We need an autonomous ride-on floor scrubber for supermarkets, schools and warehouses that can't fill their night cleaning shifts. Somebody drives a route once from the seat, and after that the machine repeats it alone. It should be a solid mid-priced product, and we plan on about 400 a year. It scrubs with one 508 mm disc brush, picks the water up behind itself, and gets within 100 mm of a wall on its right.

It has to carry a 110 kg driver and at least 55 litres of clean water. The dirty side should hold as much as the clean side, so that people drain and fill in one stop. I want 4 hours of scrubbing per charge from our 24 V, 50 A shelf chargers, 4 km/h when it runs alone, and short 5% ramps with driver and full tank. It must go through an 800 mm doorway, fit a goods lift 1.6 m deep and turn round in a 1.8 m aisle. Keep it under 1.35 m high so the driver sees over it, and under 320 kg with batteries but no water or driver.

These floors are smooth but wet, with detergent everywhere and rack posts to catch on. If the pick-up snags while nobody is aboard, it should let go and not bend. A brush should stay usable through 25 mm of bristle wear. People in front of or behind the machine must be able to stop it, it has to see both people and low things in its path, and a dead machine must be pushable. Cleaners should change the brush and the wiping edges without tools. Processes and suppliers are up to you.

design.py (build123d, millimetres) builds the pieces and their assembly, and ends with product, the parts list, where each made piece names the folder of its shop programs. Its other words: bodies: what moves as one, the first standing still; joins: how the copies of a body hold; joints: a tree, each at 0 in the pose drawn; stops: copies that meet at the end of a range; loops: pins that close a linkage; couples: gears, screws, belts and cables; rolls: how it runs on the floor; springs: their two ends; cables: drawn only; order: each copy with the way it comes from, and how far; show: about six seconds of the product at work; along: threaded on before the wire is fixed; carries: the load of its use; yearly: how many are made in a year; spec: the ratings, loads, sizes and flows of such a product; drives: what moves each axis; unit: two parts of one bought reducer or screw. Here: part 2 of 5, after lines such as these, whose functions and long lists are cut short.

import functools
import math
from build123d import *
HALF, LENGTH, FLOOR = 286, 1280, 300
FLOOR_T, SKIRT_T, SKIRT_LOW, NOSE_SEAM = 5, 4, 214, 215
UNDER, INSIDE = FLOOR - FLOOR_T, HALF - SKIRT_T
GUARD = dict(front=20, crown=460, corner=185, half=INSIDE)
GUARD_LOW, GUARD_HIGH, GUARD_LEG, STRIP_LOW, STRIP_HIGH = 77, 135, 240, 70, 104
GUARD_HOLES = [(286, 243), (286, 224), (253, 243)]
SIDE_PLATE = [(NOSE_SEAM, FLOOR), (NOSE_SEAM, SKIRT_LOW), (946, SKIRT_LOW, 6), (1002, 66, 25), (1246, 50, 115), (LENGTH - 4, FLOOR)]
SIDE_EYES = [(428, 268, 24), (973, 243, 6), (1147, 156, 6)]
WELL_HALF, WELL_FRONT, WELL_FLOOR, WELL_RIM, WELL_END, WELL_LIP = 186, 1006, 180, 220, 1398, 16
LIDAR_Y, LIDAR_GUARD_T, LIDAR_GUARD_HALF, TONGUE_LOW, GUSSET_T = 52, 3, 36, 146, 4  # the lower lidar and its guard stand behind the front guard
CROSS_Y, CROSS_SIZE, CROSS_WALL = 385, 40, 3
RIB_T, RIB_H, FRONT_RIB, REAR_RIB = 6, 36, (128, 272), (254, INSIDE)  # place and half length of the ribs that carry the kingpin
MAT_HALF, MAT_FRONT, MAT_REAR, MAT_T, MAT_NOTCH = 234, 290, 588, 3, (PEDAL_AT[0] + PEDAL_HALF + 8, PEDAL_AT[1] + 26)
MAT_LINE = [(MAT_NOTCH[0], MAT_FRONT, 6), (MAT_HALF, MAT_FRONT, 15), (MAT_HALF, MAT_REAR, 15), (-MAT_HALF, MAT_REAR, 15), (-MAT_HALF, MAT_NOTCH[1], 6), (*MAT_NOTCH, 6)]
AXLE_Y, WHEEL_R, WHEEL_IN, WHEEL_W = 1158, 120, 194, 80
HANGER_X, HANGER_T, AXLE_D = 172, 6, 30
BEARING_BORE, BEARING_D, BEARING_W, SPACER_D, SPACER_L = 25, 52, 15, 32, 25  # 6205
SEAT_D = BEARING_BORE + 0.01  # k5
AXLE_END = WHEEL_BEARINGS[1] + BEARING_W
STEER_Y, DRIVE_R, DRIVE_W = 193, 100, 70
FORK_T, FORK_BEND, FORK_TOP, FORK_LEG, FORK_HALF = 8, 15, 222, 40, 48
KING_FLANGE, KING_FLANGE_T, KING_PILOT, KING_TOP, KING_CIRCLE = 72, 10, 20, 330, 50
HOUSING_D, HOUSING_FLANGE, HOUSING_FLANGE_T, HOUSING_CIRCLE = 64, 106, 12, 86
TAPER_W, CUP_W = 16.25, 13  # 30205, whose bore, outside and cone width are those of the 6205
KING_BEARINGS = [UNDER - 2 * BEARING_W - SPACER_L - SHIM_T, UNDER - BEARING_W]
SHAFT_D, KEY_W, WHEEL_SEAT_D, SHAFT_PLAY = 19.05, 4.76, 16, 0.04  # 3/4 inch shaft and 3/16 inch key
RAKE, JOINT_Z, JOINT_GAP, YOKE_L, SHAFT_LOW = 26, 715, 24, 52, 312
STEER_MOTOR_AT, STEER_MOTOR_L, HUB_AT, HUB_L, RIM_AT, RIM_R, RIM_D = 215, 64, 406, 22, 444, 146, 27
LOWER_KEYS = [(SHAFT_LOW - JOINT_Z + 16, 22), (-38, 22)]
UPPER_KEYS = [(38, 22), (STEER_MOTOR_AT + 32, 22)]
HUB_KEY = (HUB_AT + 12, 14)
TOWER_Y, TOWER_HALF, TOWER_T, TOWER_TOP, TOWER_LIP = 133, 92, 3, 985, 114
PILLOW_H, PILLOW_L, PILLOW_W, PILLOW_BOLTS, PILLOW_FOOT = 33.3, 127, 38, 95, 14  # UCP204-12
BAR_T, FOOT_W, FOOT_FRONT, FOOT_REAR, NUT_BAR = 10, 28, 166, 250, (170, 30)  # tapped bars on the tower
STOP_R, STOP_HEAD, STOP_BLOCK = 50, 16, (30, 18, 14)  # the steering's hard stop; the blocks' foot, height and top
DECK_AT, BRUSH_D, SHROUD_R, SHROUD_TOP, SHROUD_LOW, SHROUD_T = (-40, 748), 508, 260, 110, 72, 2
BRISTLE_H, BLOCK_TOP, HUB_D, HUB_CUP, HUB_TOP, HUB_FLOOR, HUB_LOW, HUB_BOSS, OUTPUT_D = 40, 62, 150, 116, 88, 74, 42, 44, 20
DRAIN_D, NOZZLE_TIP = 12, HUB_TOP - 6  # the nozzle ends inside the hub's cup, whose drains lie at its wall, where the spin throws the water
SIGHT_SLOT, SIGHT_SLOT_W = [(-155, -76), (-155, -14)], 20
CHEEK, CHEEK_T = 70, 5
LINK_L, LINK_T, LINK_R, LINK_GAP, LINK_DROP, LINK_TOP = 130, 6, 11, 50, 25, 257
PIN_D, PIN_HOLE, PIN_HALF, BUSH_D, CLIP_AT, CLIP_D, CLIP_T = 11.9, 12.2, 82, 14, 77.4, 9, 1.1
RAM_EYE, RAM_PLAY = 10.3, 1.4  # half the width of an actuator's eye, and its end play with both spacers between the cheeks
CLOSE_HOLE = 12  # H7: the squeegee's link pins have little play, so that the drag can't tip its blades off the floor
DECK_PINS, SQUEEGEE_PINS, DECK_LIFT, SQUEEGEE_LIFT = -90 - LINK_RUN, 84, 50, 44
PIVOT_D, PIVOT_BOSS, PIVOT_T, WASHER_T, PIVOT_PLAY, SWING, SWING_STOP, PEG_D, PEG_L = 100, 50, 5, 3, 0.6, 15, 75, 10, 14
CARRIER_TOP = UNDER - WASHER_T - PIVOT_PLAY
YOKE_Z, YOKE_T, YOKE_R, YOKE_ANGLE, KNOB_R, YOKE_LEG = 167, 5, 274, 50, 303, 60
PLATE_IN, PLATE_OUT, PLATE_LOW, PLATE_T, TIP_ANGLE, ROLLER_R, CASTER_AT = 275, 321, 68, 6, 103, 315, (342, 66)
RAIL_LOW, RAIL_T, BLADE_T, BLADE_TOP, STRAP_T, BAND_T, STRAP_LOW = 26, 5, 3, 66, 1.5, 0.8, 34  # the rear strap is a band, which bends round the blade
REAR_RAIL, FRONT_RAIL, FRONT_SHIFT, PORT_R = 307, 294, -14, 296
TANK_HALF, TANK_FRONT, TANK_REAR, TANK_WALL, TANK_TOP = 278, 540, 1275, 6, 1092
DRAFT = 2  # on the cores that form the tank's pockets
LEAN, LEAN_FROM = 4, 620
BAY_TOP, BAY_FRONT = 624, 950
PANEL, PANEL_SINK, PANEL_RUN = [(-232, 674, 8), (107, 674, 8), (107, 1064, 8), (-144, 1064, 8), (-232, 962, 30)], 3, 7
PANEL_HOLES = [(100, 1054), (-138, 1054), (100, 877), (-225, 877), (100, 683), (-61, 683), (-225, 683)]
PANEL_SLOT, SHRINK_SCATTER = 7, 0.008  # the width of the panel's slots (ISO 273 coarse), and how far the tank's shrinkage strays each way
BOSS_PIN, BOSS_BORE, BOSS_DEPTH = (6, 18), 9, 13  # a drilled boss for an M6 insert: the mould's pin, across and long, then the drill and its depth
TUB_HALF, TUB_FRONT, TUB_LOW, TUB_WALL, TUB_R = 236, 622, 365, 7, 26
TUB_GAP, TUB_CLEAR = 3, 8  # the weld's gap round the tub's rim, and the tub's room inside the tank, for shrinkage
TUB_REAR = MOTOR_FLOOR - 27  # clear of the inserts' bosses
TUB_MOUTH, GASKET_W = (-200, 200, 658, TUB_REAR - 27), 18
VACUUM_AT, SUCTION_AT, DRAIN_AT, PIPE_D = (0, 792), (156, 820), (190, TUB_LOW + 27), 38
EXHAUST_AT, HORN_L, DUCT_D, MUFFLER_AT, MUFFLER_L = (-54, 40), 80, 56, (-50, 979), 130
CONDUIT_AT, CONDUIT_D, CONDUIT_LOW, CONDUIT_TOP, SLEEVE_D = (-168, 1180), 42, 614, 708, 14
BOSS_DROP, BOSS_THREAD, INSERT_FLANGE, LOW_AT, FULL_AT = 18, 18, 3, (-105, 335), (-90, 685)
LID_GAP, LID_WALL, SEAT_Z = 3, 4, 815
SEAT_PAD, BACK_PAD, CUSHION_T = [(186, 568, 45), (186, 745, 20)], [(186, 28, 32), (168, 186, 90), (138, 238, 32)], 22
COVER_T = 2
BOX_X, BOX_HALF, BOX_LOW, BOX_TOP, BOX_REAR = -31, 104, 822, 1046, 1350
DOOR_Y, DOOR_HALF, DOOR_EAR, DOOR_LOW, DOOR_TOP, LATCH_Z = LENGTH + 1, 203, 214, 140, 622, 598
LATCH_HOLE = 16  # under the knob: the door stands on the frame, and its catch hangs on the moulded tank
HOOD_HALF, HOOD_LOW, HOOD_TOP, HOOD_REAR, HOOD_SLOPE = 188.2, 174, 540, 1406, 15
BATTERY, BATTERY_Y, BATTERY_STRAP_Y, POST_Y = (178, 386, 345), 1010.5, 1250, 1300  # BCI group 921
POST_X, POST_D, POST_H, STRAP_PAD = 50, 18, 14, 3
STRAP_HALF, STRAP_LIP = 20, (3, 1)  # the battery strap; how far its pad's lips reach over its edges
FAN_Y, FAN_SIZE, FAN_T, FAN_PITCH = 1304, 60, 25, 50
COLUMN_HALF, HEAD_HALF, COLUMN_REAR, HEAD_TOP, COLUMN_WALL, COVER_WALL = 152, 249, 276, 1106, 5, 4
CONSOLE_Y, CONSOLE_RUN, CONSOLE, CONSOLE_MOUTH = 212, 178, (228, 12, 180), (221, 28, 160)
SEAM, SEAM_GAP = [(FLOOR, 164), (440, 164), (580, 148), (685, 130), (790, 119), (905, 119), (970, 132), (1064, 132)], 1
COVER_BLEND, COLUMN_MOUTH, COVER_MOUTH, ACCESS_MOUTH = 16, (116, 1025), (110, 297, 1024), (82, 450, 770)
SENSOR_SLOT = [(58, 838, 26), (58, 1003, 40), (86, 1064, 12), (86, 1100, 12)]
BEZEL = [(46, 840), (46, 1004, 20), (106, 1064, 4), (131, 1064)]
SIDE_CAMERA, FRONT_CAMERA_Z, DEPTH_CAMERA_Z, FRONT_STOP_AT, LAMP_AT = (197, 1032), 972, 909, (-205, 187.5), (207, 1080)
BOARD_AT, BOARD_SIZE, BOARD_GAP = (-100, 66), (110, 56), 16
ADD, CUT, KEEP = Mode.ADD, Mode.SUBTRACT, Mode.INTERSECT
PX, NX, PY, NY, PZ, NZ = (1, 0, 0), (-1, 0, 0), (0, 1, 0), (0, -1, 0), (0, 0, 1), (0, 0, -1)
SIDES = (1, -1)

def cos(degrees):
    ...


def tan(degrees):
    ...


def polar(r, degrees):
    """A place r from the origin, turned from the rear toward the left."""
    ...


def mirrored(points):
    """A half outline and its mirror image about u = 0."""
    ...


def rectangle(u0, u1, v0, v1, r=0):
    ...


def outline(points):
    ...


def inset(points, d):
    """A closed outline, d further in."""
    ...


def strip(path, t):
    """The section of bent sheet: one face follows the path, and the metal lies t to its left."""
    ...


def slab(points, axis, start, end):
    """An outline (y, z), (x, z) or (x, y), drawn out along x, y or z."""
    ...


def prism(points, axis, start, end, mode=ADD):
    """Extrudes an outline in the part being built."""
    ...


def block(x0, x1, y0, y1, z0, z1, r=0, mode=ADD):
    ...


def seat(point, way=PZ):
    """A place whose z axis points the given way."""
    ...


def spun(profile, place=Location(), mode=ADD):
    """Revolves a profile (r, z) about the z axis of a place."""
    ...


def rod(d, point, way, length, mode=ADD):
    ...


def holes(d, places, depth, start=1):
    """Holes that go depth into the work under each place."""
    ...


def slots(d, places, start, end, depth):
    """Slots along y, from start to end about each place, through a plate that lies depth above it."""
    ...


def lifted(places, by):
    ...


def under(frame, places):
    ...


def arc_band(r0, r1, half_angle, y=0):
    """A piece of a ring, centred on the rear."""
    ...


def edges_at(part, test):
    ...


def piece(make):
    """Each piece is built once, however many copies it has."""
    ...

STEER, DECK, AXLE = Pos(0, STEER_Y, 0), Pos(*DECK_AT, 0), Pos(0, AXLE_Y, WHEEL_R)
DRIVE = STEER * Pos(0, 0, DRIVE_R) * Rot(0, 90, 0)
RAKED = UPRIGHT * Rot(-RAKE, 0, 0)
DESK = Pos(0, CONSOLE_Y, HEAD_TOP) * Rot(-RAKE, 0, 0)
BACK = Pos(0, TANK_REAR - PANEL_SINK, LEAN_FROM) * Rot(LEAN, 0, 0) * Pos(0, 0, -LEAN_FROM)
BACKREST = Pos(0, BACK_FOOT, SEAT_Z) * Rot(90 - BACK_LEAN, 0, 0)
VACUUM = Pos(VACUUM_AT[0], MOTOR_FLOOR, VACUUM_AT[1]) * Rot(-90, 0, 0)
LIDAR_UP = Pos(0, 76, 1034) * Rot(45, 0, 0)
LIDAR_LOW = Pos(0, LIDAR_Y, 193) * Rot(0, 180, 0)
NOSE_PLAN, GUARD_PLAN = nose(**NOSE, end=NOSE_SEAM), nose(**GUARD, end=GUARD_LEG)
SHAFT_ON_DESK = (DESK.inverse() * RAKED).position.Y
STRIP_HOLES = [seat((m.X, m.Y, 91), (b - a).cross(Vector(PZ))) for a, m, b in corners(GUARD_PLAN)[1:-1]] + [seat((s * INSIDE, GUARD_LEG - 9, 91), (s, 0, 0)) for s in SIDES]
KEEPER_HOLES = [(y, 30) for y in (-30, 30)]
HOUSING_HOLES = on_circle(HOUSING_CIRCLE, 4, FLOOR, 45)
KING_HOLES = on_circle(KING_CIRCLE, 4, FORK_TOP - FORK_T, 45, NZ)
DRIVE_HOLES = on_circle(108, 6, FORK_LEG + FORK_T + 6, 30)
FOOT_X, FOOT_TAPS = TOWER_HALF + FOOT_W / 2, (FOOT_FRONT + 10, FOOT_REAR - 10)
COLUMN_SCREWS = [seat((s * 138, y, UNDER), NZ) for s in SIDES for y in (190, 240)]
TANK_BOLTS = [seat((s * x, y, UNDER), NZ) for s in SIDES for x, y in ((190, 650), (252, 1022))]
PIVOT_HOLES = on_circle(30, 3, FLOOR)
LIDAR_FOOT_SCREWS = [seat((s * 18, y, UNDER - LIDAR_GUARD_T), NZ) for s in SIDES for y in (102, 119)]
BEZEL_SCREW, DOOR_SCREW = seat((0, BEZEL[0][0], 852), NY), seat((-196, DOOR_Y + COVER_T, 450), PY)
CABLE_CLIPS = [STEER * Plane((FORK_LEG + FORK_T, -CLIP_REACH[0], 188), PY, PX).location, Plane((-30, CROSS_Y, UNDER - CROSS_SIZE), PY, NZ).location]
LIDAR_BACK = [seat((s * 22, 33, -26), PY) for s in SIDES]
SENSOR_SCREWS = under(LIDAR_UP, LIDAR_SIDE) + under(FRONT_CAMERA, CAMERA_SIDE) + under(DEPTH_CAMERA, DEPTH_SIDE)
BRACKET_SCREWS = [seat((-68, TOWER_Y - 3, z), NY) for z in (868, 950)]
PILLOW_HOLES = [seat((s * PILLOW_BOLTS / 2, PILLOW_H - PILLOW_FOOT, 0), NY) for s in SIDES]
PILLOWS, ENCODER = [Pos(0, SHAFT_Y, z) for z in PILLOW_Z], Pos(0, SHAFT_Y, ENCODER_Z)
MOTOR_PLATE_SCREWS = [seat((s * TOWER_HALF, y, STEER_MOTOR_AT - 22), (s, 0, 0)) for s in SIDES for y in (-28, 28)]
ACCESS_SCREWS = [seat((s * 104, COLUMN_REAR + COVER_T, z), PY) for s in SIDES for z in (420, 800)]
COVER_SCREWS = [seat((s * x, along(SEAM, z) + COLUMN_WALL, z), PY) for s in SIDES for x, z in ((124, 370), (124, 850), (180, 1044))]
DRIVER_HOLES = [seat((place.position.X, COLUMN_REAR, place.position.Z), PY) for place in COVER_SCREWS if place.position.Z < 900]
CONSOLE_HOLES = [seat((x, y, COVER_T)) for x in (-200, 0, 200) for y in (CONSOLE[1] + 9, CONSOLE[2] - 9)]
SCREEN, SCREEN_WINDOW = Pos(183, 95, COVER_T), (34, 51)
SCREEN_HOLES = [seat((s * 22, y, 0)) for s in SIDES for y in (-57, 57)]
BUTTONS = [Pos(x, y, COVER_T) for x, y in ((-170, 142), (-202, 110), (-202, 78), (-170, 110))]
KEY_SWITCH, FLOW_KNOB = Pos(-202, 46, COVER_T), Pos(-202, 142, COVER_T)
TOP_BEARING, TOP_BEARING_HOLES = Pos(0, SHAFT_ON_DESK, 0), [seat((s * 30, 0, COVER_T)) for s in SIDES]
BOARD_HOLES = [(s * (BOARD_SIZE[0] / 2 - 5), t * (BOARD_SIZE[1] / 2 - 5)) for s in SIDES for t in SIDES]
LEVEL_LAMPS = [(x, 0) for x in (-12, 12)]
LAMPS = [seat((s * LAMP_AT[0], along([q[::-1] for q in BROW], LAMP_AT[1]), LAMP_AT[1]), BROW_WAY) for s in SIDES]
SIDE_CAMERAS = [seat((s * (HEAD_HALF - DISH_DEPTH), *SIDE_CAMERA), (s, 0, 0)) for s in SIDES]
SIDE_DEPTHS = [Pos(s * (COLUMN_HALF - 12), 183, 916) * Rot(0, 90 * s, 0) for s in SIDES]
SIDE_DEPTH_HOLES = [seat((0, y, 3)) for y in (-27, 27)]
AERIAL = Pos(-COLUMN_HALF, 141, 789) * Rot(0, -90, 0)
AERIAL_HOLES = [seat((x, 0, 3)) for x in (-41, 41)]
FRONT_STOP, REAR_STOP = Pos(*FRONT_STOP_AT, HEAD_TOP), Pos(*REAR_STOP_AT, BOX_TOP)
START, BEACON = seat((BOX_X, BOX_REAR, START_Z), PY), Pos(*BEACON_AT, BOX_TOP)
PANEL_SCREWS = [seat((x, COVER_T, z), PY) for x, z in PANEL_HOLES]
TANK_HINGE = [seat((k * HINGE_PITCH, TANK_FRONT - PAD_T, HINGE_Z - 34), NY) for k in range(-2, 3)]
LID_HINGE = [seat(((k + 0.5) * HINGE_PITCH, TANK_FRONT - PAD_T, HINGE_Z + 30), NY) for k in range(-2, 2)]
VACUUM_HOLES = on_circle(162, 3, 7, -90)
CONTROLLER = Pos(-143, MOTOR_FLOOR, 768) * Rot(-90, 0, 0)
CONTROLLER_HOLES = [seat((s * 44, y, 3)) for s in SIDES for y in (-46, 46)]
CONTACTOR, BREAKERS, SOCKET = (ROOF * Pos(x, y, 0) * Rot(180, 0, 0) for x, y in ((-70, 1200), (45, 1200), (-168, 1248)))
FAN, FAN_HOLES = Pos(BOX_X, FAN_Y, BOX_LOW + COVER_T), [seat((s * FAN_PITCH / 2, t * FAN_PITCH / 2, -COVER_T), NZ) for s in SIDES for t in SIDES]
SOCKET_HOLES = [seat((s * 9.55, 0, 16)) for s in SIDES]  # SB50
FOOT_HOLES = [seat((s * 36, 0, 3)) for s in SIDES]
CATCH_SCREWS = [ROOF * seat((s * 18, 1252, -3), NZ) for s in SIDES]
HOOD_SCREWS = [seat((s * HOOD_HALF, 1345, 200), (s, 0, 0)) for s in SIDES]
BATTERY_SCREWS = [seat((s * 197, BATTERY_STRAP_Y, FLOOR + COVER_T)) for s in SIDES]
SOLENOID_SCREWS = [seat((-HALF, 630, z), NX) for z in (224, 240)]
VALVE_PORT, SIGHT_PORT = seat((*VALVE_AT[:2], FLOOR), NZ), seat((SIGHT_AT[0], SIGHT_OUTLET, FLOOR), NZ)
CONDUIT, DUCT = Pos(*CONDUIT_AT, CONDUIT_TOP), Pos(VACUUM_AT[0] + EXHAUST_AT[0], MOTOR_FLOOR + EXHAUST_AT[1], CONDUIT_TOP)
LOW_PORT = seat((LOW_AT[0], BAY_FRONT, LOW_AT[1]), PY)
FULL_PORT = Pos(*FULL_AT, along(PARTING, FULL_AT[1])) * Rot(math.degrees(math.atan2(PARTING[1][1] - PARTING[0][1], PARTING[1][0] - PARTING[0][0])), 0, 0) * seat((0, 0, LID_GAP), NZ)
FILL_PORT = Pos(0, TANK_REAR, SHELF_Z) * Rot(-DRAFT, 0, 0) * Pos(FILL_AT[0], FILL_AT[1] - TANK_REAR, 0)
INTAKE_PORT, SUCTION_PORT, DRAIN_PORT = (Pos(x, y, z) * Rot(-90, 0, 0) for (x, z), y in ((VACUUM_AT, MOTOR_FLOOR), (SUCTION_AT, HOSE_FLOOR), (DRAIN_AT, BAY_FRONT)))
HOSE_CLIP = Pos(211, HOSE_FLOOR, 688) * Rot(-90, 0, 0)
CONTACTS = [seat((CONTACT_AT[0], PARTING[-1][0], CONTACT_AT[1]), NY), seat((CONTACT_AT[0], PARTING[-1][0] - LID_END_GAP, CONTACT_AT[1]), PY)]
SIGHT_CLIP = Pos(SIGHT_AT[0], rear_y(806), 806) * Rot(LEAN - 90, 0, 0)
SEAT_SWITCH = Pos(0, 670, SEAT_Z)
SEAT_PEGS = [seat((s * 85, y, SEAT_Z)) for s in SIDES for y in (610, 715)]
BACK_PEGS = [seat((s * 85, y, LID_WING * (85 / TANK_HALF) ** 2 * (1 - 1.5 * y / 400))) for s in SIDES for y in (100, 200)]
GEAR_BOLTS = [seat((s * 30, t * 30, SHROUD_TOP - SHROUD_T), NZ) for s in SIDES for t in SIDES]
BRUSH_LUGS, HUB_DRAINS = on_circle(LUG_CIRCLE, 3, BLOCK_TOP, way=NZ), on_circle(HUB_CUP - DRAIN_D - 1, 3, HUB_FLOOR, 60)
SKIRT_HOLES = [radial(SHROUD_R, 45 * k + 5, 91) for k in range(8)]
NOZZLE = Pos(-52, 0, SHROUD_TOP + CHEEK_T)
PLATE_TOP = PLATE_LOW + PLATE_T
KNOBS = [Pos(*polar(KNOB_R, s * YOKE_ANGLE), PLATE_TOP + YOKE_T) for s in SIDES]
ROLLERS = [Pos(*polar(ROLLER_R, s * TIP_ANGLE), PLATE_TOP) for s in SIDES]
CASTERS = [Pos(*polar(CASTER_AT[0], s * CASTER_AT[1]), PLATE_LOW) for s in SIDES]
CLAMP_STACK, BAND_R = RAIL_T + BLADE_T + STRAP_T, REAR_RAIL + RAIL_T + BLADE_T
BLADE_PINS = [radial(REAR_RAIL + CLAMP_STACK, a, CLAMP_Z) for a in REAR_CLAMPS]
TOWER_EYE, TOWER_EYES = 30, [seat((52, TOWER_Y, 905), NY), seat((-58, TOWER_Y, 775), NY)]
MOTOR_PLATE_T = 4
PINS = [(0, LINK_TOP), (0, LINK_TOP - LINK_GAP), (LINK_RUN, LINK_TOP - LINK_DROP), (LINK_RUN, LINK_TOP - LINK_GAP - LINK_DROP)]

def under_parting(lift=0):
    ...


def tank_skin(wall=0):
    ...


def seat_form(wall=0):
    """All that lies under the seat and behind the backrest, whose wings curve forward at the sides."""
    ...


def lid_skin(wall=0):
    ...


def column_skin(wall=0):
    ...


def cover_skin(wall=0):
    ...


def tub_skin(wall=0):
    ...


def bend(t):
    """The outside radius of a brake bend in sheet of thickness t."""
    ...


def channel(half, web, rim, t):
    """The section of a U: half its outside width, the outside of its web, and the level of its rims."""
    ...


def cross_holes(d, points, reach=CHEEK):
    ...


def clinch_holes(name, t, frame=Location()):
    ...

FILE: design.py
@piece
def make_side_plate():
    with BuildPart() as p:
        prism(SIDE_PLATE, "x", -SKIRT_T / 2, SKIRT_T / 2)
        cross_holes(6.6, GUARD_HOLES)
        cross_holes(5.5, [(q.position.Y, q.position.Z) for q in SOLENOID_SCREWS])
        for y, z, d in SIDE_EYES:
            cross_holes(d, [(y, z)])
    return p.part


@piece
def make_cross_member():
    with BuildPart() as p:
        with BuildSketch(Plane.YZ):
            RectangleRounded(CROSS_SIZE, CROSS_SIZE, 2 * CROSS_WALL)
            RectangleRounded(CROSS_SIZE - 2 * CROSS_WALL, CROSS_SIZE - 2 * CROSS_WALL, CROSS_WALL, mode=CUT)
        extrude(amount=INSIDE, both=True)
        rod(6, (0, 0, 0), NZ, CROSS_SIZE, CUT)  # vent for welding
        rod(5, (CABLE_CLIPS[1].position.X, 0, 0), NZ, CROSS_SIZE, CUT)
    return p.part


def rib(half):
    with BuildPart() as p:
        prism(rectangle(-half, half, -RIB_H, 0), "y", 0, RIB_T)
    return p.part


@piece
def make_front_rib():
    return rib(FRONT_RIB[1])


@piece
def make_rear_rib():
    return rib(REAR_RIB[1])


@piece
def make_stop_block():
    """Its back slopes away under the chain."""
    foot, high, top = STOP_BLOCK
    with BuildPart() as p:
        prism([(0, 0), (0, high), (-top, high), (-foot, 6), (-foot, 0)], "x", -BAR_T / 2, BAR_T / 2)
    return p.part


@piece
def make_battery_well():
    with BuildPart() as p:
        prism(channel(WELL_HALF, WELL_FLOOR - SKIRT_T, UNDER, SKIRT_T), "y", WELL_FRONT + SKIRT_T, WELL_END)
        prism(rectangle(LENGTH - 6, WELL_END + 20, WELL_RIM, FLOOR + 20, 6), "x", -HALF, HALF, CUT)
        holes(4, HOOD_SCREWS, 8)
        holes(12, [Pos(0, y, WELL_FLOOR) for y in (1100, 1300)], SKIRT_T)  # drains
    return p.part


def well_end(top):
    with BuildPart() as p:
        prism([(-WELL_HALF, WELL_FLOOR - SKIRT_T, 8), (WELL_HALF, WELL_FLOOR - SKIRT_T, 8), (WELL_HALF, top), (-WELL_HALF, top)], "y", 0, SKIRT_T)
    return p.part


@piece
def make_well_front():
    return well_end(UNDER)


@piece
def make_well_lip():
    """Keeps the batteries from sliding out; they are lifted in over it"""
    return well_end(WELL_FLOOR + WELL_LIP)


@piece
def make_axle_hanger():
    top, notch = WELL_FLOOR - SKIRT_T - WHEEL_R, AXLE_D / 2 + 0.2
    with BuildPart() as p:
        prism([(-60, top), (-44, -16, 8), (-notch - 3, -16), (-notch, -12), (-notch, notch, notch), (notch, notch, notch), (notch, -12), (notch + 3, -16), (44, -16, 8), (60, top)], "x", -HANGER_T / 2, HANGER_T / 2)
        cross_holes(6.6, KEEPER_HOLES)
    return p.part


@piece
def make_axle_keeper():
    with BuildPart() as p:
        prism([(-46, 44, 10), (-22, -26, 20), (22, -26, 20), (46, 44, 10)], "x", -HANGER_T / 2, HANGER_T / 2)
        cross_holes(BEARING_BORE + 0.3, [(0, 0)])
        cross_holes(6, KEEPER_HOLES)
    return p.part


AXLE_PROFILE = [(SEAT_D / 2 - 1, AXLE_END - 0.5), (SEAT_D / 2, AXLE_END - 1.5), (SEAT_D / 2, HANGER_X + HANGER_T), (AXLE_D / 2, HANGER_X + HANGER_T)]
END_TAP, END_DRILL = 22, 27  # M8 in the ends of the axle and the kingpin


def end_thread(place):
    spun([(0, 0), (4, 0), (4, -END_TAP), (3.4, -END_TAP), (3.4, -END_DRILL), (0, -END_DRILL - 2)], place, CUT)


@piece
def make_rear_axle():
    with BuildPart() as p:
        spun([(0, AXLE_END - 0.5), *AXLE_PROFILE, *((r, -z) for r, z in reversed(AXLE_PROFILE)), (0, 0.5 - AXLE_END)])
        for s in SIDES:
            end_thread(seat((0, 0, s * (AXLE_END - 0.5)), (0, 0, s)))
    return p.part


def make_ring(outside, bore, length, edge=0.0):
    r0, r1 = bore / 2, outside / 2
    with BuildPart() as p:
        spun([(r0, 0), (r1, 0), (r1, length), (r0, length)])
        if edge:
            chamfer(p.edges().filter_by(GeomType.CIRCLE), edge)
    return p.part


SPACER = (SPACER_D, BEARING_BORE + 0.3, SPACER_L, 0.4)
RAM_SPACER = (18, PIN_HOLE, CHEEK - CHEEK_T - RAM_EYE - RAM_PLAY / 2, 0.4)


@piece
def make_bearing_spacer():
    return make_ring(*SPACER)


@piece
def make_ram_spacer():
    return make_ring(*RAM_SPACER)


@piece
def make_front_guard():
    leg = [(GUARD_LEG - 12, GUARD_LOW), (264, GUARD_LOW), (264, 124, 12), (470, SKIRT_LOW), (470, 228, 4), (304, 228, 6), (304, 256, 6), (GUARD_LEG, 256, 6), (GUARD_LEG, GUARD_HIGH, 11), (GUARD_LEG - 12, GUARD_HIGH)]
    with BuildPart() as p:
        prism(strip(GUARD_PLAN, SKIRT_T), "z", GUARD_LOW, GUARD_HIGH)
        for s in SIDES:
            prism(leg, "x", s * (INSIDE - SKIRT_T), s * INSIDE)
        clinch_holes("Guard nut", SKIRT_T)
        holes(4, STRIP_HOLES, 6)
    return p.part


@piece
def make_mat():
    with BuildPart() as p:
        prism(MAT_LINE, "z", 0, MAT_T)
    return p.part


GUARD_BACK, GUARD_FOOT = LIDAR_Y + LIDAR_BACK[0].position.Y, FRONT_RIB[0] - 2


@piece
def make_lidar_guard():
    t, half, tip = LIDAR_GUARD_T, LIDAR_GUARD_HALF, GUARD["front"] + 1
    with BuildPart() as p:
        prism(strip([(tip, TONGUE_LOW), (GUARD_BACK, TONGUE_LOW, bend(t)), (GUARD_BACK, UNDER - t, t), (GUARD_FOOT, UNDER - t)], t), "x", -half, half)
        prism([(-half, tip, half - 1), (half, tip, half - 1), (half, GUARD_FOOT), (-half, GUARD_FOOT)], "z", TONGUE_LOW, UNDER, KEEP)
        holes(5.5, LIDAR_FOOT_SCREWS, t)
        holes(4.5, under(LIDAR_LOW, LIDAR_BACK), t)
    return p.part


@piece
def make_guard_gusset():
    """Braces the lidar's guard against its foot"""
    top = UNDER - LIDAR_GUARD_T
    with BuildPart() as p:
        prism([(GUARD_BACK, 180), (GUARD_BACK + 6, 180), (GUARD_FOOT, top - 8), (GUARD_FOOT, top), (GUARD_BACK + 4, top), (GUARD_BACK, top - 4)], "x", -GUSSET_T / 2, GUSSET_T / 2)
    return p.part


# ======================================================================== steering
def keyway(at, length, d, w=KEY_W, deep=None):
    """A seat for a parallel key on the +x side of a shaft."""
    prism(rectangle(-w / 2, w / 2, at - length / 2, at + length / 2, w / 2), "x", d / 2 - (deep or w / 2 + 0.3), d, CUT)


def keyed_bore(d, z0, z1, w=KEY_W):
    rod(d, (0, 0, z0), PZ, z1 - z0, CUT)
    block(0, d / 2 + w / 2, -w / 2, w / 2, z0, z1, mode=CUT)


@piece
def make_fork():
    out = FORK_LEG + FORK_T
    with BuildPart() as p:
        prism(strip([(out, DRIVE_R - 68), (out, FORK_TOP, FORK_BEND + FORK_T), (-42, FORK_TOP)], FORK_T), "y", -68, 68)
        prism(mirrored([(68, DRIVE_R - 68, 67.9), (68, 140, 40), (FORK_HALF, 180, 20), (FORK_HALF, FORK_TOP + 1)]), "x", -60, 60, KEEP)
        rod(92, (FORK_LEG, 0, DRIVE_R), PX, FORK_T, CUT)
        rod(KING_PILOT + 0.3, (0, 0, FORK_TOP), NZ, FORK_T, CUT)
        holes(9, KING_HOLES, FORK_T)
        holes(6.6, under(STEER.inverse() * DRIVE, DRIVE_HOLES), 15)
        holes(5, [STEER.inverse() * CABLE_CLIPS[0]], FORK_T)
    return p.part


KING_STEM = [(SEAT_D / 2 - 1, KING_TOP - 0.5), (SEAT_D / 2, KING_TOP - 1.5), (SEAT_D / 2, KING_BEARINGS[0]), (SPACER_D / 2, KING_BEARINGS[0]), (SPACER_D / 2, FORK_TOP + KING_FLANGE_T),
             (KING_FLANGE / 2 - 0.5, FORK_TOP + KING_FLANGE_T), (KING_FLANGE / 2, FORK_TOP + KING_FLANGE_T - 0.5)]
KING_FOOT = [(KING_PILOT / 2 - 0.5, FORK_TOP - 4), (KING_PILOT / 2, FORK_TOP - 3.5), (KING_PILOT / 2, FORK_TOP), (KING_FLANGE / 2, FORK_TOP)]
KING_KEY = (313, 22, 8, 4)


@piece
def make_kingpin():
    with BuildPart() as p:
        spun([(0, KING_STEM[0][1]), *KING_STEM, *reversed(KING_FOOT), (0, KING_FOOT[0][1])])
        end_thread(Pos(0, 0, KING_STEM[0][1]))
        keyway(*KING_KEY[:2], SEAT_D, *KING_KEY[2:])
        holes(8, KING_HOLES, FORK_T + KING_FLANGE_T)
    return p.part


# the housing's shoulder lies between the cups of two taper roller bearings, back to back; the shims on the spacer between their cones are chosen at assembly for a light preload
HOUSING_LOW, CUP_SEAT, SHOULDER_R = KING_BEARINGS[0], (BEARING_D - 0.02) / 2, 22
HOUSING_OUTSIDE = [(HOUSING_D / 2 - 1, HOUSING_LOW), (HOUSING_D / 2, HOUSING_LOW + 1), (HOUSING_D / 2, UNDER - HOUSING_FLANGE_T), (HOUSING_FLANGE / 2 - 0.5, UNDER - HOUSING_FLANGE_T), (HOUSING_FLANGE / 2, UNDER - HOUSING_FLANGE_T + 0.5)]
UPPER_SEAT, LOWER_SEAT = ([(CUP_SEAT + 1, end), (CUP_SEAT, end + s), (CUP_SEAT, end + s * TAPER_W), (SHOULDER_R, end + s * TAPER_W)] for end, s in ((UNDER, -1), (HOUSING_LOW, 1)))


@piece
def make_bearing_housing():
    with BuildPart() as p:
        spun([*HOUSING_OUTSIDE, (HOUSING_FLANGE / 2, UNDER), *UPPER_SEAT, *reversed(LOWER_SEAT)])
        holes(8, HOUSING_HOLES, FLOOR_T + HOUSING_FLANGE_T)
    return p.part


SHAFT_R = (SHAFT_D - SHAFT_PLAY) / 2
SHAFT_TOP = HUB_AT + HUB_L + 19
UPPER_END = [(4.8, SHAFT_TOP), (6, SHAFT_TOP - 1.2), (6, HUB_AT + HUB_L - 1), (WHEEL_SEAT_D / 2 - 0.02, HUB_AT + HUB_L - 1), (WHEEL_SEAT_D / 2 - 0.02, HUB_AT), (SHAFT_R, HUB_AT)]


@piece
def make_lower_shaft():
    with BuildPart() as p:
        rod(2 * SHAFT_R, (0, 0, SHAFT_LOW - JOINT_Z), PZ, JOINT_Z - JOINT_GAP - SHAFT_LOW)
        chamfer(p.edges().filter_by(GeomType.CIRCLE), 1)
        for at, length in LOWER_KEYS:
            keyway(at, length, SHAFT_D)
    return p.part


@piece
def make_upper_shaft():
    with BuildPart() as p:
        spun([(0, SHAFT_TOP), *UPPER_END, (SHAFT_R, JOINT_GAP + 1), (SHAFT_R - 1, JOINT_GAP), (0, JOINT_GAP)])
        for at, length in UPPER_KEYS:
            keyway(at, length, SHAFT_D)
        keyway(*HUB_KEY, WHEEL_SEAT_D)
    return p.part


@piece
def make_tower():
    t, half, rear, r = TOWER_T, TOWER_HALF, COLUMN_REAR - COLUMN_WALL, bend(TOWER_T)
    with BuildPart() as p:
        prism(strip([(-TOWER_LIP, rear - t), (-half, rear - t, t), (-half, TOWER_Y, r), (half, TOWER_Y, r), (half, rear - t, t), (TOWER_LIP, rear - t)], t), "z", FLOOR, TOWER_TOP)
        prism([(120, 314), (FOOT_FRONT, 314, 4), (FOOT_FRONT, FLOOR), (FOOT_REAR, FLOOR), (FOOT_REAR, 380, 6), (280, 380), (280, 860), (250, 860, 6), (250, 935, 10), (160, TOWER_TOP), (120, TOWER_TOP)], "x", -HALF, HALF, KEEP)
        prism(rectangle(-72, 72, FLOOR, 352, 8), "y", TOWER_Y, TOWER_Y + t, CUT)
        prism(rectangle(-24, 24, 726, 828, 10), "y", TOWER_Y, TOWER_Y + t, CUT)
        holes(TOWER_EYE, TOWER_EYES, t)  # for cables
        holes(6.6, under(RAKED, MOTOR_PLATE_SCREWS), t)
        holes(11, [place * hole for place in PILLOWS for hole in lifted(PILLOW_HOLES, -PILLOW_FOOT)], t)
        clinch_holes("Tower nut", t)
        clinch_holes("Computer nut", t)
    return p.part


@piece
def make_tower_foot():
    with BuildPart() as p:
        block(-FOOT_W / 2, FOOT_W / 2, FOOT_FRONT, FOOT_REAR, 0, BAR_T)
        holes(8, [Pos(0, y, BAR_T) for y in FOOT_TAPS], BAR_T)
    return p.part


@piece
def make_nut_bar():
    """Takes a pillow block's bolts, and carries the chain's pull to the tower's sides."""
    long, high = NUT_BAR
    with BuildPart() as p:
        prism(rectangle(-long / 2, long / 2, -high / 2, high / 2), "y", 0, BAR_T)
        holes(10, [seat((s * PILLOW_BOLTS / 2, 0, 0), NY) for s in SIDES], BAR_T)
    return p.part


@piece
def make_motor_plate():
    t = MOTOR_PLATE_T
    with BuildPart() as p:
        prism(channel(TOWER_HALF - TOWER_T, STEER_MOTOR_AT, STEER_MOTOR_AT - 34, t), "y", -42, 42)
        rod(36, (0, 0, STEER_MOTOR_AT), NZ, t, CUT)
        clinch_holes("Motor plate nut", t, RAKED)
    return p.part

# ======================================================================== the column's covers and sensor head
def column_mouth():
    return rectangle(-COLUMN_MOUTH[0], COLUMN_MOUTH[0], FLOOR - 20, COLUMN_MOUTH[1], 10)


def centred(half, v0, v1, r=10):
    return rectangle(-half, half, v0, v1, r)


FOOT_SLOT, FOOT_SLOT_DEPTH = centred(126, FLOOR - 7.5, FLOOR + 12.5, 10), 254
CONSOLE_OPENING = centred(CONSOLE_MOUTH[0], *(CONSOLE_Y + y * cos(RAKE) for y in CONSOLE_MOUTH[1:]))
TAPPING_D, INSERT_4, INSERT_6, PANEL_HOLE = 3.2, 5, 7, 22.3  # pilot for 4.2 tapping screws, holes for inserts and for 22 mm pilot devices
COLUMN_HOLES = [(INSERT_6, lifted(COLUMN_SCREWS, -FLOOR_T)), (6.6, lifted(ACCESS_SCREWS, -COVER_T) + [q * Pos(0, 0, -COLUMN_WALL) * Rot(180, 0, 0) for q in COVER_SCREWS]), (16.5, DRIVER_HOLES),
                (INSERT_4, lifted(under(DESK, CONSOLE_HOLES), -COVER_T) + lifted([place * hole for place in SIDE_DEPTHS for hole in SIDE_DEPTH_HOLES] + under(AERIAL, AERIAL_HOLES), -3)),
                (PANEL_HOLE, [FRONT_STOP, *SIDE_CAMERAS]), (19, LAMPS), (8, [*SIDE_DEPTHS, AERIAL])]
COVER_HOLES = [(INSERT_6, lifted(COVER_SCREWS, -COLUMN_WALL - SEAM_GAP))]


@piece
def make_column_housing():
    with BuildPart() as p:
        add(column_skin())
        add(column_skin(COLUMN_WALL), mode=CUT)
        prism(column_mouth(), "y", 100, 175, CUT)
        prism(FOOT_SLOT, "y", 100, FOOT_SLOT_DEPTH, CUT)
        prism(centred(*ACCESS_MOUTH), "y", COLUMN_REAR - 8, COLUMN_REAR + 2, CUT)
        add(slab(CONSOLE_OPENING, "z", 900, 1200).intersect(DESK * slab(centred(HALF, -50, 250), "z", -8, 2)), mode=CUT)
        for d, places in COLUMN_HOLES:
            holes(d, places, COLUMN_WALL + 2)
    return p.part


@piece
def make_front_cover():
    with BuildPart() as p:
        add(cover_skin())
        add(cover_skin(COVER_WALL), mode=CUT)
        prism(centred(*COVER_MOUTH), "y", 108, 200, CUT)
        prism(mirrored(SENSOR_SLOT), "y", 38, 200, CUT)
        for d, places in COVER_HOLES:
            holes(d, places, COVER_WALL + 2)
    return p.part


@piece
def make_access_panel():
    with BuildPart() as p:
        prism(centred(135, 350, 868), "y", COLUMN_REAR, COLUMN_REAR + COVER_T)
        holes(6.6, ACCESS_SCREWS, COVER_T)
    return p.part


@piece
def make_console():
    with BuildPart() as p:
        prism(centred(*CONSOLE), "z", 0, COVER_T)
        add(SCREEN * slab(centred(SCREEN_WINDOW[0], -SCREEN_WINDOW[1], SCREEN_WINDOW[1], 3), "z", -3, 1), mode=CUT)
        rod(26, (0, SHAFT_ON_DESK, 0), PZ, COVER_T, CUT)
        holes(PANEL_HOLE, [*BUTTONS, KEY_SWITCH, FLOW_KNOB], COVER_T)
        holes(4.5, CONSOLE_HOLES + under(SCREEN, SCREEN_HOLES), COVER_T)
        holes(6.6, under(TOP_BEARING, TOP_BEARING_HOLES), COVER_T)
        holes(4.2, [Pos(BOARD_AT[0] + x, BOARD_AT[1] + y, COVER_T) for x, y in BOARD_HOLES], COVER_T)
        holes(5.2, [Pos(BOARD_AT[0] + x, BOARD_AT[1] + y, COVER_T) for x, y in LEVEL_LAMPS], COVER_T)
    return p.part


@piece
def make_console_board():
    with BuildPart() as p:
        with BuildSketch():
            Rectangle(*BOARD_SIZE)
            with Locations(*BOARD_HOLES):
                Circle(1.6, mode=CUT)
        extrude(amount=1.6)
    return p.part


@piece
def make_bezel():
    (x0, z0, r0), _, (x2, z2, _), _ = SENSOR_SLOT
    with BuildPart() as p:
        prism(strip(BEZEL[::-1], COVER_T), "x", -x2, x2)
        face = slab(mirrored([(x0 - 2, z0 + 2, r0 - 2), (x0 - 2, z2 + 5)]), "y", 0, 200)
        add(face + LIDAR_UP * slab(mirrored([(x0 - 2, -28), (x2 - 5, 36), (x2 - 5, 90)]), "z", -60, 5), mode=KEEP)
        prism(mirrored([(38, DEPTH_CAMERA_Z - 38, 5), (38, DEPTH_CAMERA_Z + 32, 6), (0, DEPTH_CAMERA_Z + 42, 100)]), "y", 40, 55, CUT)
        rod(30, (0, 40, FRONT_CAMERA_Z), PY, 15, CUT)
        holes(52, [LIDAR_UP], 4)
        holes(4, [BEZEL_SCREW], COVER_T)
    return p.part


@piece
def make_lidar_hood():
    with BuildPart() as p:
        prism(strip([(130, 1065.2), (104, 1103, bend(COVER_T)), (38, 1044)], COVER_T), "x", -48, 48)
        add(Pos(0, 38, 1044) * Rot(42, 0, 0) * slab([(-48.5, 0, 44), (48.5, 0, 44), (48.5, 200), (-48.5, 200)], "z", -80, 20), mode=KEEP)
    return p.part


@piece
def make_sensor_bracket():
    t, front = 3, BEZEL[0][0] + COVER_T
    with BuildPart() as p:
        prism(strip([(-82, TOWER_Y - t), (-33, TOWER_Y - t, t), (-33, 110)], t), "z", 852, 966)
        prism([(front, 852), (120, 852), (120, 1012, 6), (92, 1040, 4), (front, 996)], "x", -33, -30)
        holes(6.6, BRACKET_SCREWS, t)
        holes(4.5, SENSOR_SCREWS, t)
    return p.part


# ======================================================================== tanks, lid and cushions
TUB_HOLE = inset(centred(TUB_HALF, TUB_FRONT, TUB_REAR, TUB_R), -TUB_GAP)
TUB_MOUTH_LINE = rectangle(*TUB_MOUTH, 20)
MOTOR_ROOM_BOSSES = lifted(under(VACUUM, VACUUM_HOLES), -7) + lifted(under(CONTROLLER, CONTROLLER_HOLES), -3)
DRILLED_BOSSES = TANK_HINGE + MOTOR_ROOM_BOSSES  # cored small, and drilled to the bought units' hole patterns once the tank has shrunk
TANK_INSERTS = {
    "Tank insert": (6, TANK_HINGE + lifted(under(BACK, PANEL_SCREWS), -COVER_T) + MOTOR_ROOM_BOSSES),
    "Clip insert": (4, [HOSE_CLIP, SIGHT_CLIP]),
}
SPUN_INSERTS = {
    "Floor insert": (8, lifted(TANK_BOLTS, -FLOOR_T)),
    "Roof insert": (6, lifted(CATCH_SCREWS + under(CONTACTOR, FOOT_HOLES) + under(BREAKERS, FOOT_HOLES), -3 - INSERT_FLANGE)),
    "Socket insert": (3, lifted(under(SOCKET, SOCKET_HOLES), -16 - INSERT_FLANGE)),
}
SPUN_SIZES = {3: (10, 16), 6: (16, 24), 8: (18, 26)}  # a plug's body and flange
VALVE_BOSS, SIGHT_BOSS, SWITCH_BOSS = (28, 26.44), (22, 16), (28, 20)  # outside and thread; the valve's is a male G 3/4
SLEEVE_L = 84
TANK_HOLES = [*((SPUN_SIZES[d][0], places) for d, places in SPUN_INSERTS.values()), (PIPE_D, [INTAKE_PORT, SUCTION_PORT, DRAIN_PORT]), (32, [FILL_PORT]), (VALVE_BOSS[0], [VALVE_PORT]), (SIGHT_BOSS[0], [SIGHT_PORT]),
              (SWITCH_BOSS[0], [LOW_PORT])]
# holes through two walls, for the pipes that cross the solution: diameter, place and depth
CROSSINGS = [*((d, place * seat((0, 0, CONDUIT_LOW - CONDUIT_TOP), NZ), CONDUIT_TOP - CONDUIT_LOW) for d, place in ((CONDUIT_D, CONDUIT), (DUCT_D, DUCT))), (SLEEVE_D, CONTACTS[0], SLEEVE_L)]
TUB_HOLES = [(PIPE_D, [seat((x, TUB_REAR, z), PY) for x, z in (VACUUM_AT, SUCTION_AT)])]
TUB_DRAIN, TUB_DRAIN_DEPTH = DRAIN_PORT * Pos(0, 0, -TANK_WALL - TUB_CLEAR), 28  # through the tub's lowest corner
LID_HOLES = [(INSERT_6, LID_HINGE), (10, SEAT_PEGS + under(BACKREST, BACK_PEGS)), (8, [SEAT_SWITCH, CONTACTS[1], FULL_PORT])]


@piece
def make_tank_body():
    with BuildPart() as p:
        add(tank_skin())
        add(tank_skin(TANK_WALL), mode=CUT)
        add(slab(TUB_HOLE, "z", 700, 1000).cut(slab(under_parting(-12), "x", -HALF, HALF)), mode=CUT)
        for d, places in TANK_HOLES:
            holes(d, places, TANK_WALL + 2)
        for d, place, depth in CROSSINGS:
            holes(d, [place], depth)
        for place in DRILLED_BOSSES:
            spun([(0, 1), (BOSS_BORE / 2, 1), (BOSS_BORE / 2, -BOSS_DEPTH), (0, -BOSS_DEPTH - 0.3 * BOSS_BORE)], place, CUT)
    return p.part


@piece
def make_recovery_tub():
    """Its three pipes place it in the body, and a weld fills the gap round its rim. It is a piece of its own, since a two-part mould can't form both rooms"""
    with BuildPart() as p:
        add(tub_skin())
        add(tub_skin(TUB_WALL), mode=CUT)
        add(slab(TUB_MOUTH_LINE, "z", 700, 1000).cut(slab(under_parting(-12), "x", -HALF, HALF)), mode=CUT)
        for d, places in TUB_HOLES:
            holes(d, places, TUB_WALL + 2)
        holes(PIPE_D, [TUB_DRAIN], TUB_DRAIN_DEPTH)
    return p.part


@piece
def make_tub_weld():
    """The bead that the extrusion welder lays between tub and body"""
    with BuildPart() as p:
        prism(TUB_HOLE, "z", 700, 1000)
        prism(inset(TUB_HOLE, TUB_GAP + TUB_WALL + 1), "z", 700, 1000, CUT)
        prism(under_parting(-0.5), "x", -HALF, HALF, KEEP)
        prism(under_parting(-TANK_WALL - 2), "x", -HALF, HALF, CUT)
        add(tub_skin(), mode=CUT)
    return p.part


@piece
def make_seat_lid():
    with BuildPart() as p:
        add(lid_skin())
        add(lid_skin(LID_WALL), mode=CUT)
        for d, places in LID_HOLES:
            holes(d, places, LID_WALL + 3, 2)
    return p.part


def cushion(frame, plan, pegs):
    """A pad of skinned foam that follows the lid, with rolled edges and four pegs that snap into it."""
    here = frame.inverse()
    with BuildPart() as p:
        prism(mirrored(plan), "z", -40, 110)
        add(here * seat_form(-CUSHION_T), mode=KEEP)
        top = edges_at(p, lambda c, t: c.Z > 0 and abs(t.Z) < 0.9 and abs(c.X) > 1 or c.Z > 0 and abs(t.X) > 0.9)
        fillet([e for e in top if p.faces().sort_by(Axis.Z)[0].distance_to(e) > 1 and outline(mirrored(plan)).outer_wire().distance_to(Vector(*tuple(e @ 0.5)[:2])) < 0.1], 16)
        add(here * seat_form(), mode=CUT)
        for peg in pegs:
            spun([(0, 4), (5, 4), (5, -5.2), (5.6, -5.2), (3.5, -11), (0, -11)], peg)
    return p.part


SEAT = Pos(0, 0, SEAT_Z)


@piece
def make_seat_pad():
    with BuildPart() as p:
        add(cushion(SEAT, SEAT_PAD, under(SEAT.inverse(), SEAT_PEGS)))
        add(SEAT.inverse() * SEAT_SWITCH * Solid.make_cone(34, 33, 6, Plane((0, 0, -1))), mode=CUT)  # room for the seat switch
    return p.part


@piece
def make_back_pad():
    return cushion(BACKREST, BACK_PAD, BACK_PEGS)


# ======================================================================== rear covers
def pan(half, rear, low, top, front, slope=0, bottom=True):
    """Sheet folded to a box that is open toward the front; front gives the y of its rim at each height, and its top rises toward it by slope."""
    t, r = COVER_T, bend(COVER_T)
    run = r * tan(45 - slope / 2)
    rise = lambda y: top + (rear - y) * tan(slope)
    y_top, start = front(top), low + r * bottom
    lid = [(rear, start + 20), (rear, top, r), (y_top, rise(y_top))]
    prism(channel(half, rear, rear - 20, t), "z", start, top - run)
    prism(strip([(front(low + t), low), (rear, low, r), *lid[1:]] if bottom else lid, t), "x", r - half, half - r)
    for s in SIDES:
        prism([(rear - r - 1, low), (rear - r - 1, rise(rear - r - 1)), (y_top, rise(y_top)), (front(low), low)], "x", s * (half - t), s * half)


def panel_y(z):
    return TANK_REAR + (COVER_T / cos(LEAN) - PANEL_SINK) - (z - LEAN_FROM) * tan(LEAN)


BOX = Pos(BOX_X, 0, 0)


@piece
def make_rear_panel():
    """The slots under its screws' heads point to the middle of their pattern, as the tank shrinks"""
    middle = Vector([(min(row) + max(row)) / 2 for row in zip(*PANEL_HOLES)])
    with BuildPart() as p:
        prism(PANEL, "y", 0, COVER_T)
        with BuildSketch(Plane.XZ):
            for at in PANEL_HOLES:
                ray = Vector(at) - middle
                with Locations(at):
                    SlotOverall(PANEL_SLOT + math.ceil(2 * SHRINK_SCATTER * ray.length), PANEL_SLOT, rotation=math.degrees(math.atan2(ray.Y, ray.X)))
        extrude(amount=COVER_T, dir=PY, mode=CUT)
        prism(rectangle(BOX_X - 80, BOX_X + 80, 838, 1020, 10), "y", 0, COVER_T, CUT)  # for cables and cooling air
    return p.part


@piece
def make_rear_box():
    with BuildPart() as p:
        pan(BOX_HALF, BOX_REAR, BOX_LOW, BOX_TOP, lambda z: panel_y(z) + 0.2)
        holes(PANEL_HOLE, under(BOX.inverse(), [START, REAR_STOP, BEACON]), COVER_T)
        clinch_holes("Cassette nut", COVER_T, BOX)
        holes(4.5, under(BOX.inverse() * FAN, FAN_HOLES), COVER_T)
        for x in range(-22, 23, 11):
            half = 14 if abs(x) > 11 else 26
            block(x - 4, x + 4, FAN_Y - half, FAN_Y + half, BOX_LOW - 1, BOX_LOW + 3, 4, CUT)  # the fan draws its air through these slots
    return p.part


@piece
def make_battery_door():
    """The shoulders of its window stand on the well's rims, so that undone it slides off along them, with its hood clear of the batteries."""
    low, high = HOOD_HALF - COVER_T, BATTERY[0] + 2.5
    with BuildPart() as p:
        prism([(DOOR_EAR, DOOR_LOW, 4), (DOOR_EAR, 282, 6), (DOOR_HALF, 288), (DOOR_HALF, DOOR_TOP, 3), (-139, DOOR_TOP), (-150, 603, 16), (-DOOR_HALF, 603, 3), (-DOOR_HALF, 288), (-DOOR_EAR, 282, 6), (-DOOR_EAR, DOOR_LOW, 4)],
              "y", 0, COVER_T)
        prism(mirrored([(low, HOOD_LOW, 2), (low, WELL_RIM), (high, WELL_RIM), (high, HOOD_TOP + 28, 2)]), "y", 0, COVER_T, CUT)
        rod(LATCH_HOLE, (0, 0, LATCH_Z), PY, COVER_T, CUT)
        holes(4, [Pos(0, -DOOR_Y, 0) * DOOR_SCREW], COVER_T)
    return p.part


@piece
def make_battery_hood():
    with BuildPart() as p:
        pan(HOOD_HALF, HOOD_REAR, HOOD_LOW, HOOD_TOP, lambda z: DOOR_Y + COVER_T + 0.55 * (z == HOOD_TOP), HOOD_SLOPE, False)
        holes(4.5, HOOD_SCREWS, COVER_T)
    return p.part


@piece
def make_door_catch():
    t, roof = 3, lambda y: BAY_TOP - INSERT_FLANGE / cos(DRAFT) + (y - TANK_REAR) * tan(DRAFT)
    with BuildPart() as p:
        prism(strip([(DOOR_Y, LATCH_Z - 14), (DOOR_Y, roof(DOOR_Y), bend(t)), (1240, roof(1240))], t), "x", -30, 30)
        holes(6.6, CATCH_SCREWS, t)
        clinch_holes("Latch nut", t)
    return p.part


@piece
def make_battery_strap():
    t, half, top = COVER_T, BATTERY[0] + 5, WELL_FLOOR + BATTERY[2] + STRAP_PAD + COVER_T
    with BuildPart() as p:
        prism(strip(mirrored([(206, FLOOR + t), (half + t, FLOOR + t, t), (half + t, top, bend(t))]), t), "y", -STRAP_HALF, STRAP_HALF)
        holes(5.5, under(Pos(0, -BATTERY_STRAP_Y, 0), BATTERY_SCREWS), t)
    return p.part


@piece
def make_strap_pad():
    """The strap's screws squeeze it onto the batteries, and its lips keep the battery leads off the strap's edges"""
    seated, (reach, t) = WELL_FLOOR + BATTERY[2] + STRAP_PAD, STRAP_LIP
    low, top, out = seated - STRAP_PAD - 1, seated + COVER_T, STRAP_HALF + 2 * t
    with BuildPart() as p:
        prism(mirrored([(out, low), (out, top + t, t), (STRAP_HALF - reach, top + t), (STRAP_HALF - reach, top), (STRAP_HALF, top), (STRAP_HALF, seated)]), "x", 4 - BATTERY[0], BATTERY[0] - 4)
    return p.part


# ======================================================================== deck, lifts and squeegee
def cheek_outline(pins, root, half=20):
    """A cheek that runs at one width from its root to a rounded end about its farther pin."""
    y, tip = pins[0][0], max((z for _, z in pins), key=lambda z: abs(z - root))
    end = tip + math.copysign(LINK_R + 1, tip - root)
    return [(y - half, root), (y - half, end, 14), (y + half, end, 14), (y + half, root)]


@piece
def make_deck_hanger():
    with BuildPart() as p:
        prism(channel(CHEEK, UNDER, 190, CHEEK_T), "y", -20, 20)
        prism(cheek_outline(PINS[:2], FLOOR), "x", -CHEEK, CHEEK, KEEP)
        cross_holes(PIN_HOLE, PINS[:2])
    return p.part


@piece
def make_deck_plate():
    pins, flat = [(y + DECK_PINS, z) for y, z in PINS[2:]], CHEEK - bend(CHEEK_T)
    y = pins[0][0]
    with BuildPart() as p:
        prism(channel(CHEEK, SHROUD_TOP, 260, CHEEK_T), "y", y - 20, y + 20)
        prism(cheek_outline(pins, SHROUD_TOP - 1), "x", -CHEEK, CHEEK, KEEP)
        prism(mirrored([(flat - 3, y), (flat - 3, y + 30, 3), (80, y + 30, 10), (80, 60, 25)]), "z", SHROUD_TOP, SHROUD_TOP + CHEEK_T)
        cross_holes(PIN_HOLE, pins)
        rod(40, (0, 0, SHROUD_TOP), PZ, CHEEK_T, CUT)
        holes(9, GEAR_BOLTS, 8)
        holes(10, [NOZZLE], CHEEK_T)
    return p.part


SHROUD_MANDREL = [(20, SHROUD_TOP - SHROUD_T), (SHROUD_R - SHROUD_T, SHROUD_TOP - SHROUD_T, 8), (SHROUD_R - SHROUD_T, SHROUD_LOW)]


@piece
def make_shroud():
    with BuildPart() as p:
        spun(strip(SHROUD_MANDREL, SHROUD_T))
        holes(9, GEAR_BOLTS, SHROUD_T)
        holes(12, [NOZZLE], 8)
        holes(TAPPING_D, SKIRT_HOLES, 4)
        with BuildSketch(Plane.XY.offset(SHROUD_TOP)):
            SlotArc(Edge.make_line(*SIGHT_SLOT), SIGHT_SLOT_W)
        extrude(amount=-SHROUD_T, mode=CUT)
    return p.part


HUB_OUTSIDE = [(HUB_BOSS / 2 - 1, HUB_LOW), (HUB_BOSS / 2, HUB_LOW + 1), (HUB_BOSS / 2, BLOCK_TOP), (HUB_D / 2 - 1, BLOCK_TOP), (HUB_D / 2, BLOCK_TOP + 1)]
HUB_INSIDE = [(HUB_CUP / 2 + 1, HUB_TOP), (HUB_CUP / 2, HUB_TOP - 1), (HUB_CUP / 2, HUB_FLOOR), (OUTPUT_D / 2 + 0.5, HUB_FLOOR), (OUTPUT_D / 2, HUB_FLOOR - 0.5), (OUTPUT_D / 2, HUB_LOW)]


@piece
def make_brush_hub():
    with BuildPart() as p:
        spun([*HUB_OUTSIDE, (HUB_D / 2, HUB_TOP), *HUB_INSIDE])
        keyed_bore(OUTPUT_D, HUB_LOW, HUB_FLOOR, 6)
        holes(8, BRUSH_LUGS, HUB_TOP - BLOCK_TOP)
        holes(DRAIN_D, HUB_DRAINS, HUB_FLOOR - BLOCK_TOP)
    return p.part


@piece
def make_link():
    with BuildPart() as p:
        with BuildSketch():
            with Locations((0, LINK_L / 2)):
                SlotCenterToCenter(LINK_L, 2 * LINK_R + 2, rotation=90)
            with Locations((0, 0), (0, LINK_L)):
                Circle(BUSH_D / 2, mode=CUT)
        extrude(amount=LINK_T / 2, both=True)
    return p.part


@piece
def make_link_pin():
    r = PIN_D / 2
    end = [(r, CLIP_AT), (CLIP_D / 2, CLIP_AT), (CLIP_D / 2, CLIP_AT + CLIP_T + 0.05), (r, CLIP_AT + CLIP_T + 0.05), (r, PIN_HALF - 0.8), (r - 0.8, PIN_HALF), (0, PIN_HALF)]
    with BuildPart() as p:
        spun([*end, *((x, -z) for x, z in reversed(end))])
    return p.part


PIVOT_LOW = CARRIER_TOP - CHEEK_T - WASHER_T - PIVOT_T
PIVOT_PROFILE = [(PIVOT_BOSS / 2 - 0.5, UNDER), (PIVOT_BOSS / 2, UNDER - 0.5), (PIVOT_BOSS / 2, PIVOT_LOW + PIVOT_T), (PIVOT_D / 2 - 0.5, PIVOT_LOW + PIVOT_T), (PIVOT_D / 2, PIVOT_LOW + PIVOT_T - 0.5)]


@piece
def make_swing_pivot():
    with BuildPart() as p:
        spun([(0, UNDER), *PIVOT_PROFILE, (PIVOT_D / 2, PIVOT_LOW), (0, PIVOT_LOW)])
        holes(6, PIVOT_HOLES, FLOOR - PIVOT_LOW)
    return p.part


@piece
def make_swing_washer():
    """Both are pressed onto the pivot's boss, and the carrier turns between them; one that sits loose is still captive."""
    return make_ring(PIVOT_D, PIVOT_BOSS - 0.1, WASHER_T)


@piece
def make_swing_carrier():
    pins, flat = [(y + SQUEEGEE_PINS, z) for y, z in PINS[:2]], CHEEK - bend(CHEEK_T) - 3
    with BuildPart() as p:
        prism(channel(CHEEK, CARRIER_TOP, 190, CHEEK_T), "y", SQUEEGEE_PINS - 20, SQUEEGEE_PINS + 20)
        prism(cheek_outline(pins, FLOOR), "x", -CHEEK, CHEEK, KEEP)
        prism(mirrored([(flat, SQUEEGEE_PINS), (flat, -flat, flat - 1)]), "z", CARRIER_TOP - CHEEK_T, CARRIER_TOP)
        cross_holes(CLOSE_HOLE, pins)
        rod(PIVOT_BOSS + 0.4, (0, 0, CARRIER_TOP), NZ, CHEEK_T, CUT)
        with BuildSketch(Plane.XY.offset(CARRIER_TOP)):
            SlotArc(Edge.make_three_point_arc(*(polar(SWING_STOP, a * (SWING - 0.2)) for a in (-1, 0, 1))), PEG_D + 0.6)
        extrude(amount=-CHEEK_T, mode=CUT)
    return p.part


@piece
def make_squeegee_yoke():
    """The knobs clamp its feet in slots that are open to the rear: a squeegee that snags pulls out of them, at about 400 N."""
    t, r, half = YOKE_T, bend(YOKE_T), YOKE_LEG / 2
    out = YOKE_R + t
    root = [(Rot(0, 0, -YOKE_ANGLE) * Pos(side * half, out - r - 14, 0)).position for side in SIDES]
    with BuildPart() as p:
        prism(mirrored([(120, 232, 30), (root[1].X, root[1].Y), (root[0].X, root[0].Y), (100, 194, 60)]), "z", YOKE_Z - t, YOKE_Z)
        for s in SIDES:
            add(Rot(0, 0, -s * YOKE_ANGLE) * slab(strip([(PLATE_OUT, PLATE_TOP + t), (out, PLATE_TOP + t, t), (out, YOKE_Z, r), (out - r - 14, YOKE_Z)], t), "x", -half, half))
        slots(6.6, lifted(KNOBS, -t), 0, 50, t)
    return p.part


@piece
def make_yoke_ear():
    pins = [(y + SQUEEGEE_PINS, z) for y, z in PINS[2:]]
    with BuildPart() as p:
        prism(cheek_outline(pins, YOKE_Z, 16), "x", -CHEEK_T / 2, CHEEK_T / 2)
        cross_holes(CLOSE_HOLE, pins)
    return p.part


@piece
def make_squeegee_plate():
    with BuildPart() as p:
        prism(arc_band(PLATE_IN, PLATE_OUT, TIP_ANGLE), "z", PLATE_LOW, PLATE_TOP)
        for s in SIDES:
            rod(34, (*polar(ROLLER_R, s * TIP_ANGLE), PLATE_LOW), PZ, PLATE_T)
            lug = Rot(0, 0, -s * CASTER_AT[1])
            add(lug * slab([(-52 * s, 300), (90 * s, 296), (0, CASTER_AT[0] + 20, 16)], "z", PLATE_LOW, PLATE_TOP))
            add([lug * slab([(k * 12, 323, 3), (k * wide, 321, 3), (k * 12, high, 3)], "z", PLATE_LOW, PLATE_TOP) for k, wide, high in ((s, 44, 342), (-s, 26, 336))], mode=CUT)
        block(-14, 14, PORT_R - 11, PORT_R + 11, PLATE_LOW, PLATE_TOP, 10, CUT)
        holes(6, KNOBS + ROLLERS, YOKE_T + PLATE_T)
        holes(9, lifted(CASTERS, PLATE_T), PLATE_T)
    return p.part


def bowed(r, t, low, top, half_angle, y, d, screws):
    with BuildPart() as p:
        prism(arc_band(r, r + t, half_angle, y), "z", low, top)
        holes(d, screws, CLAMP_STACK + 2)
    return p.part


@piece
def make_rear_rail():
    return bowed(REAR_RAIL, RAIL_T, RAIL_LOW, PLATE_LOW, TIP_ANGLE - 1.5, 0, 5, BLADE_PINS)
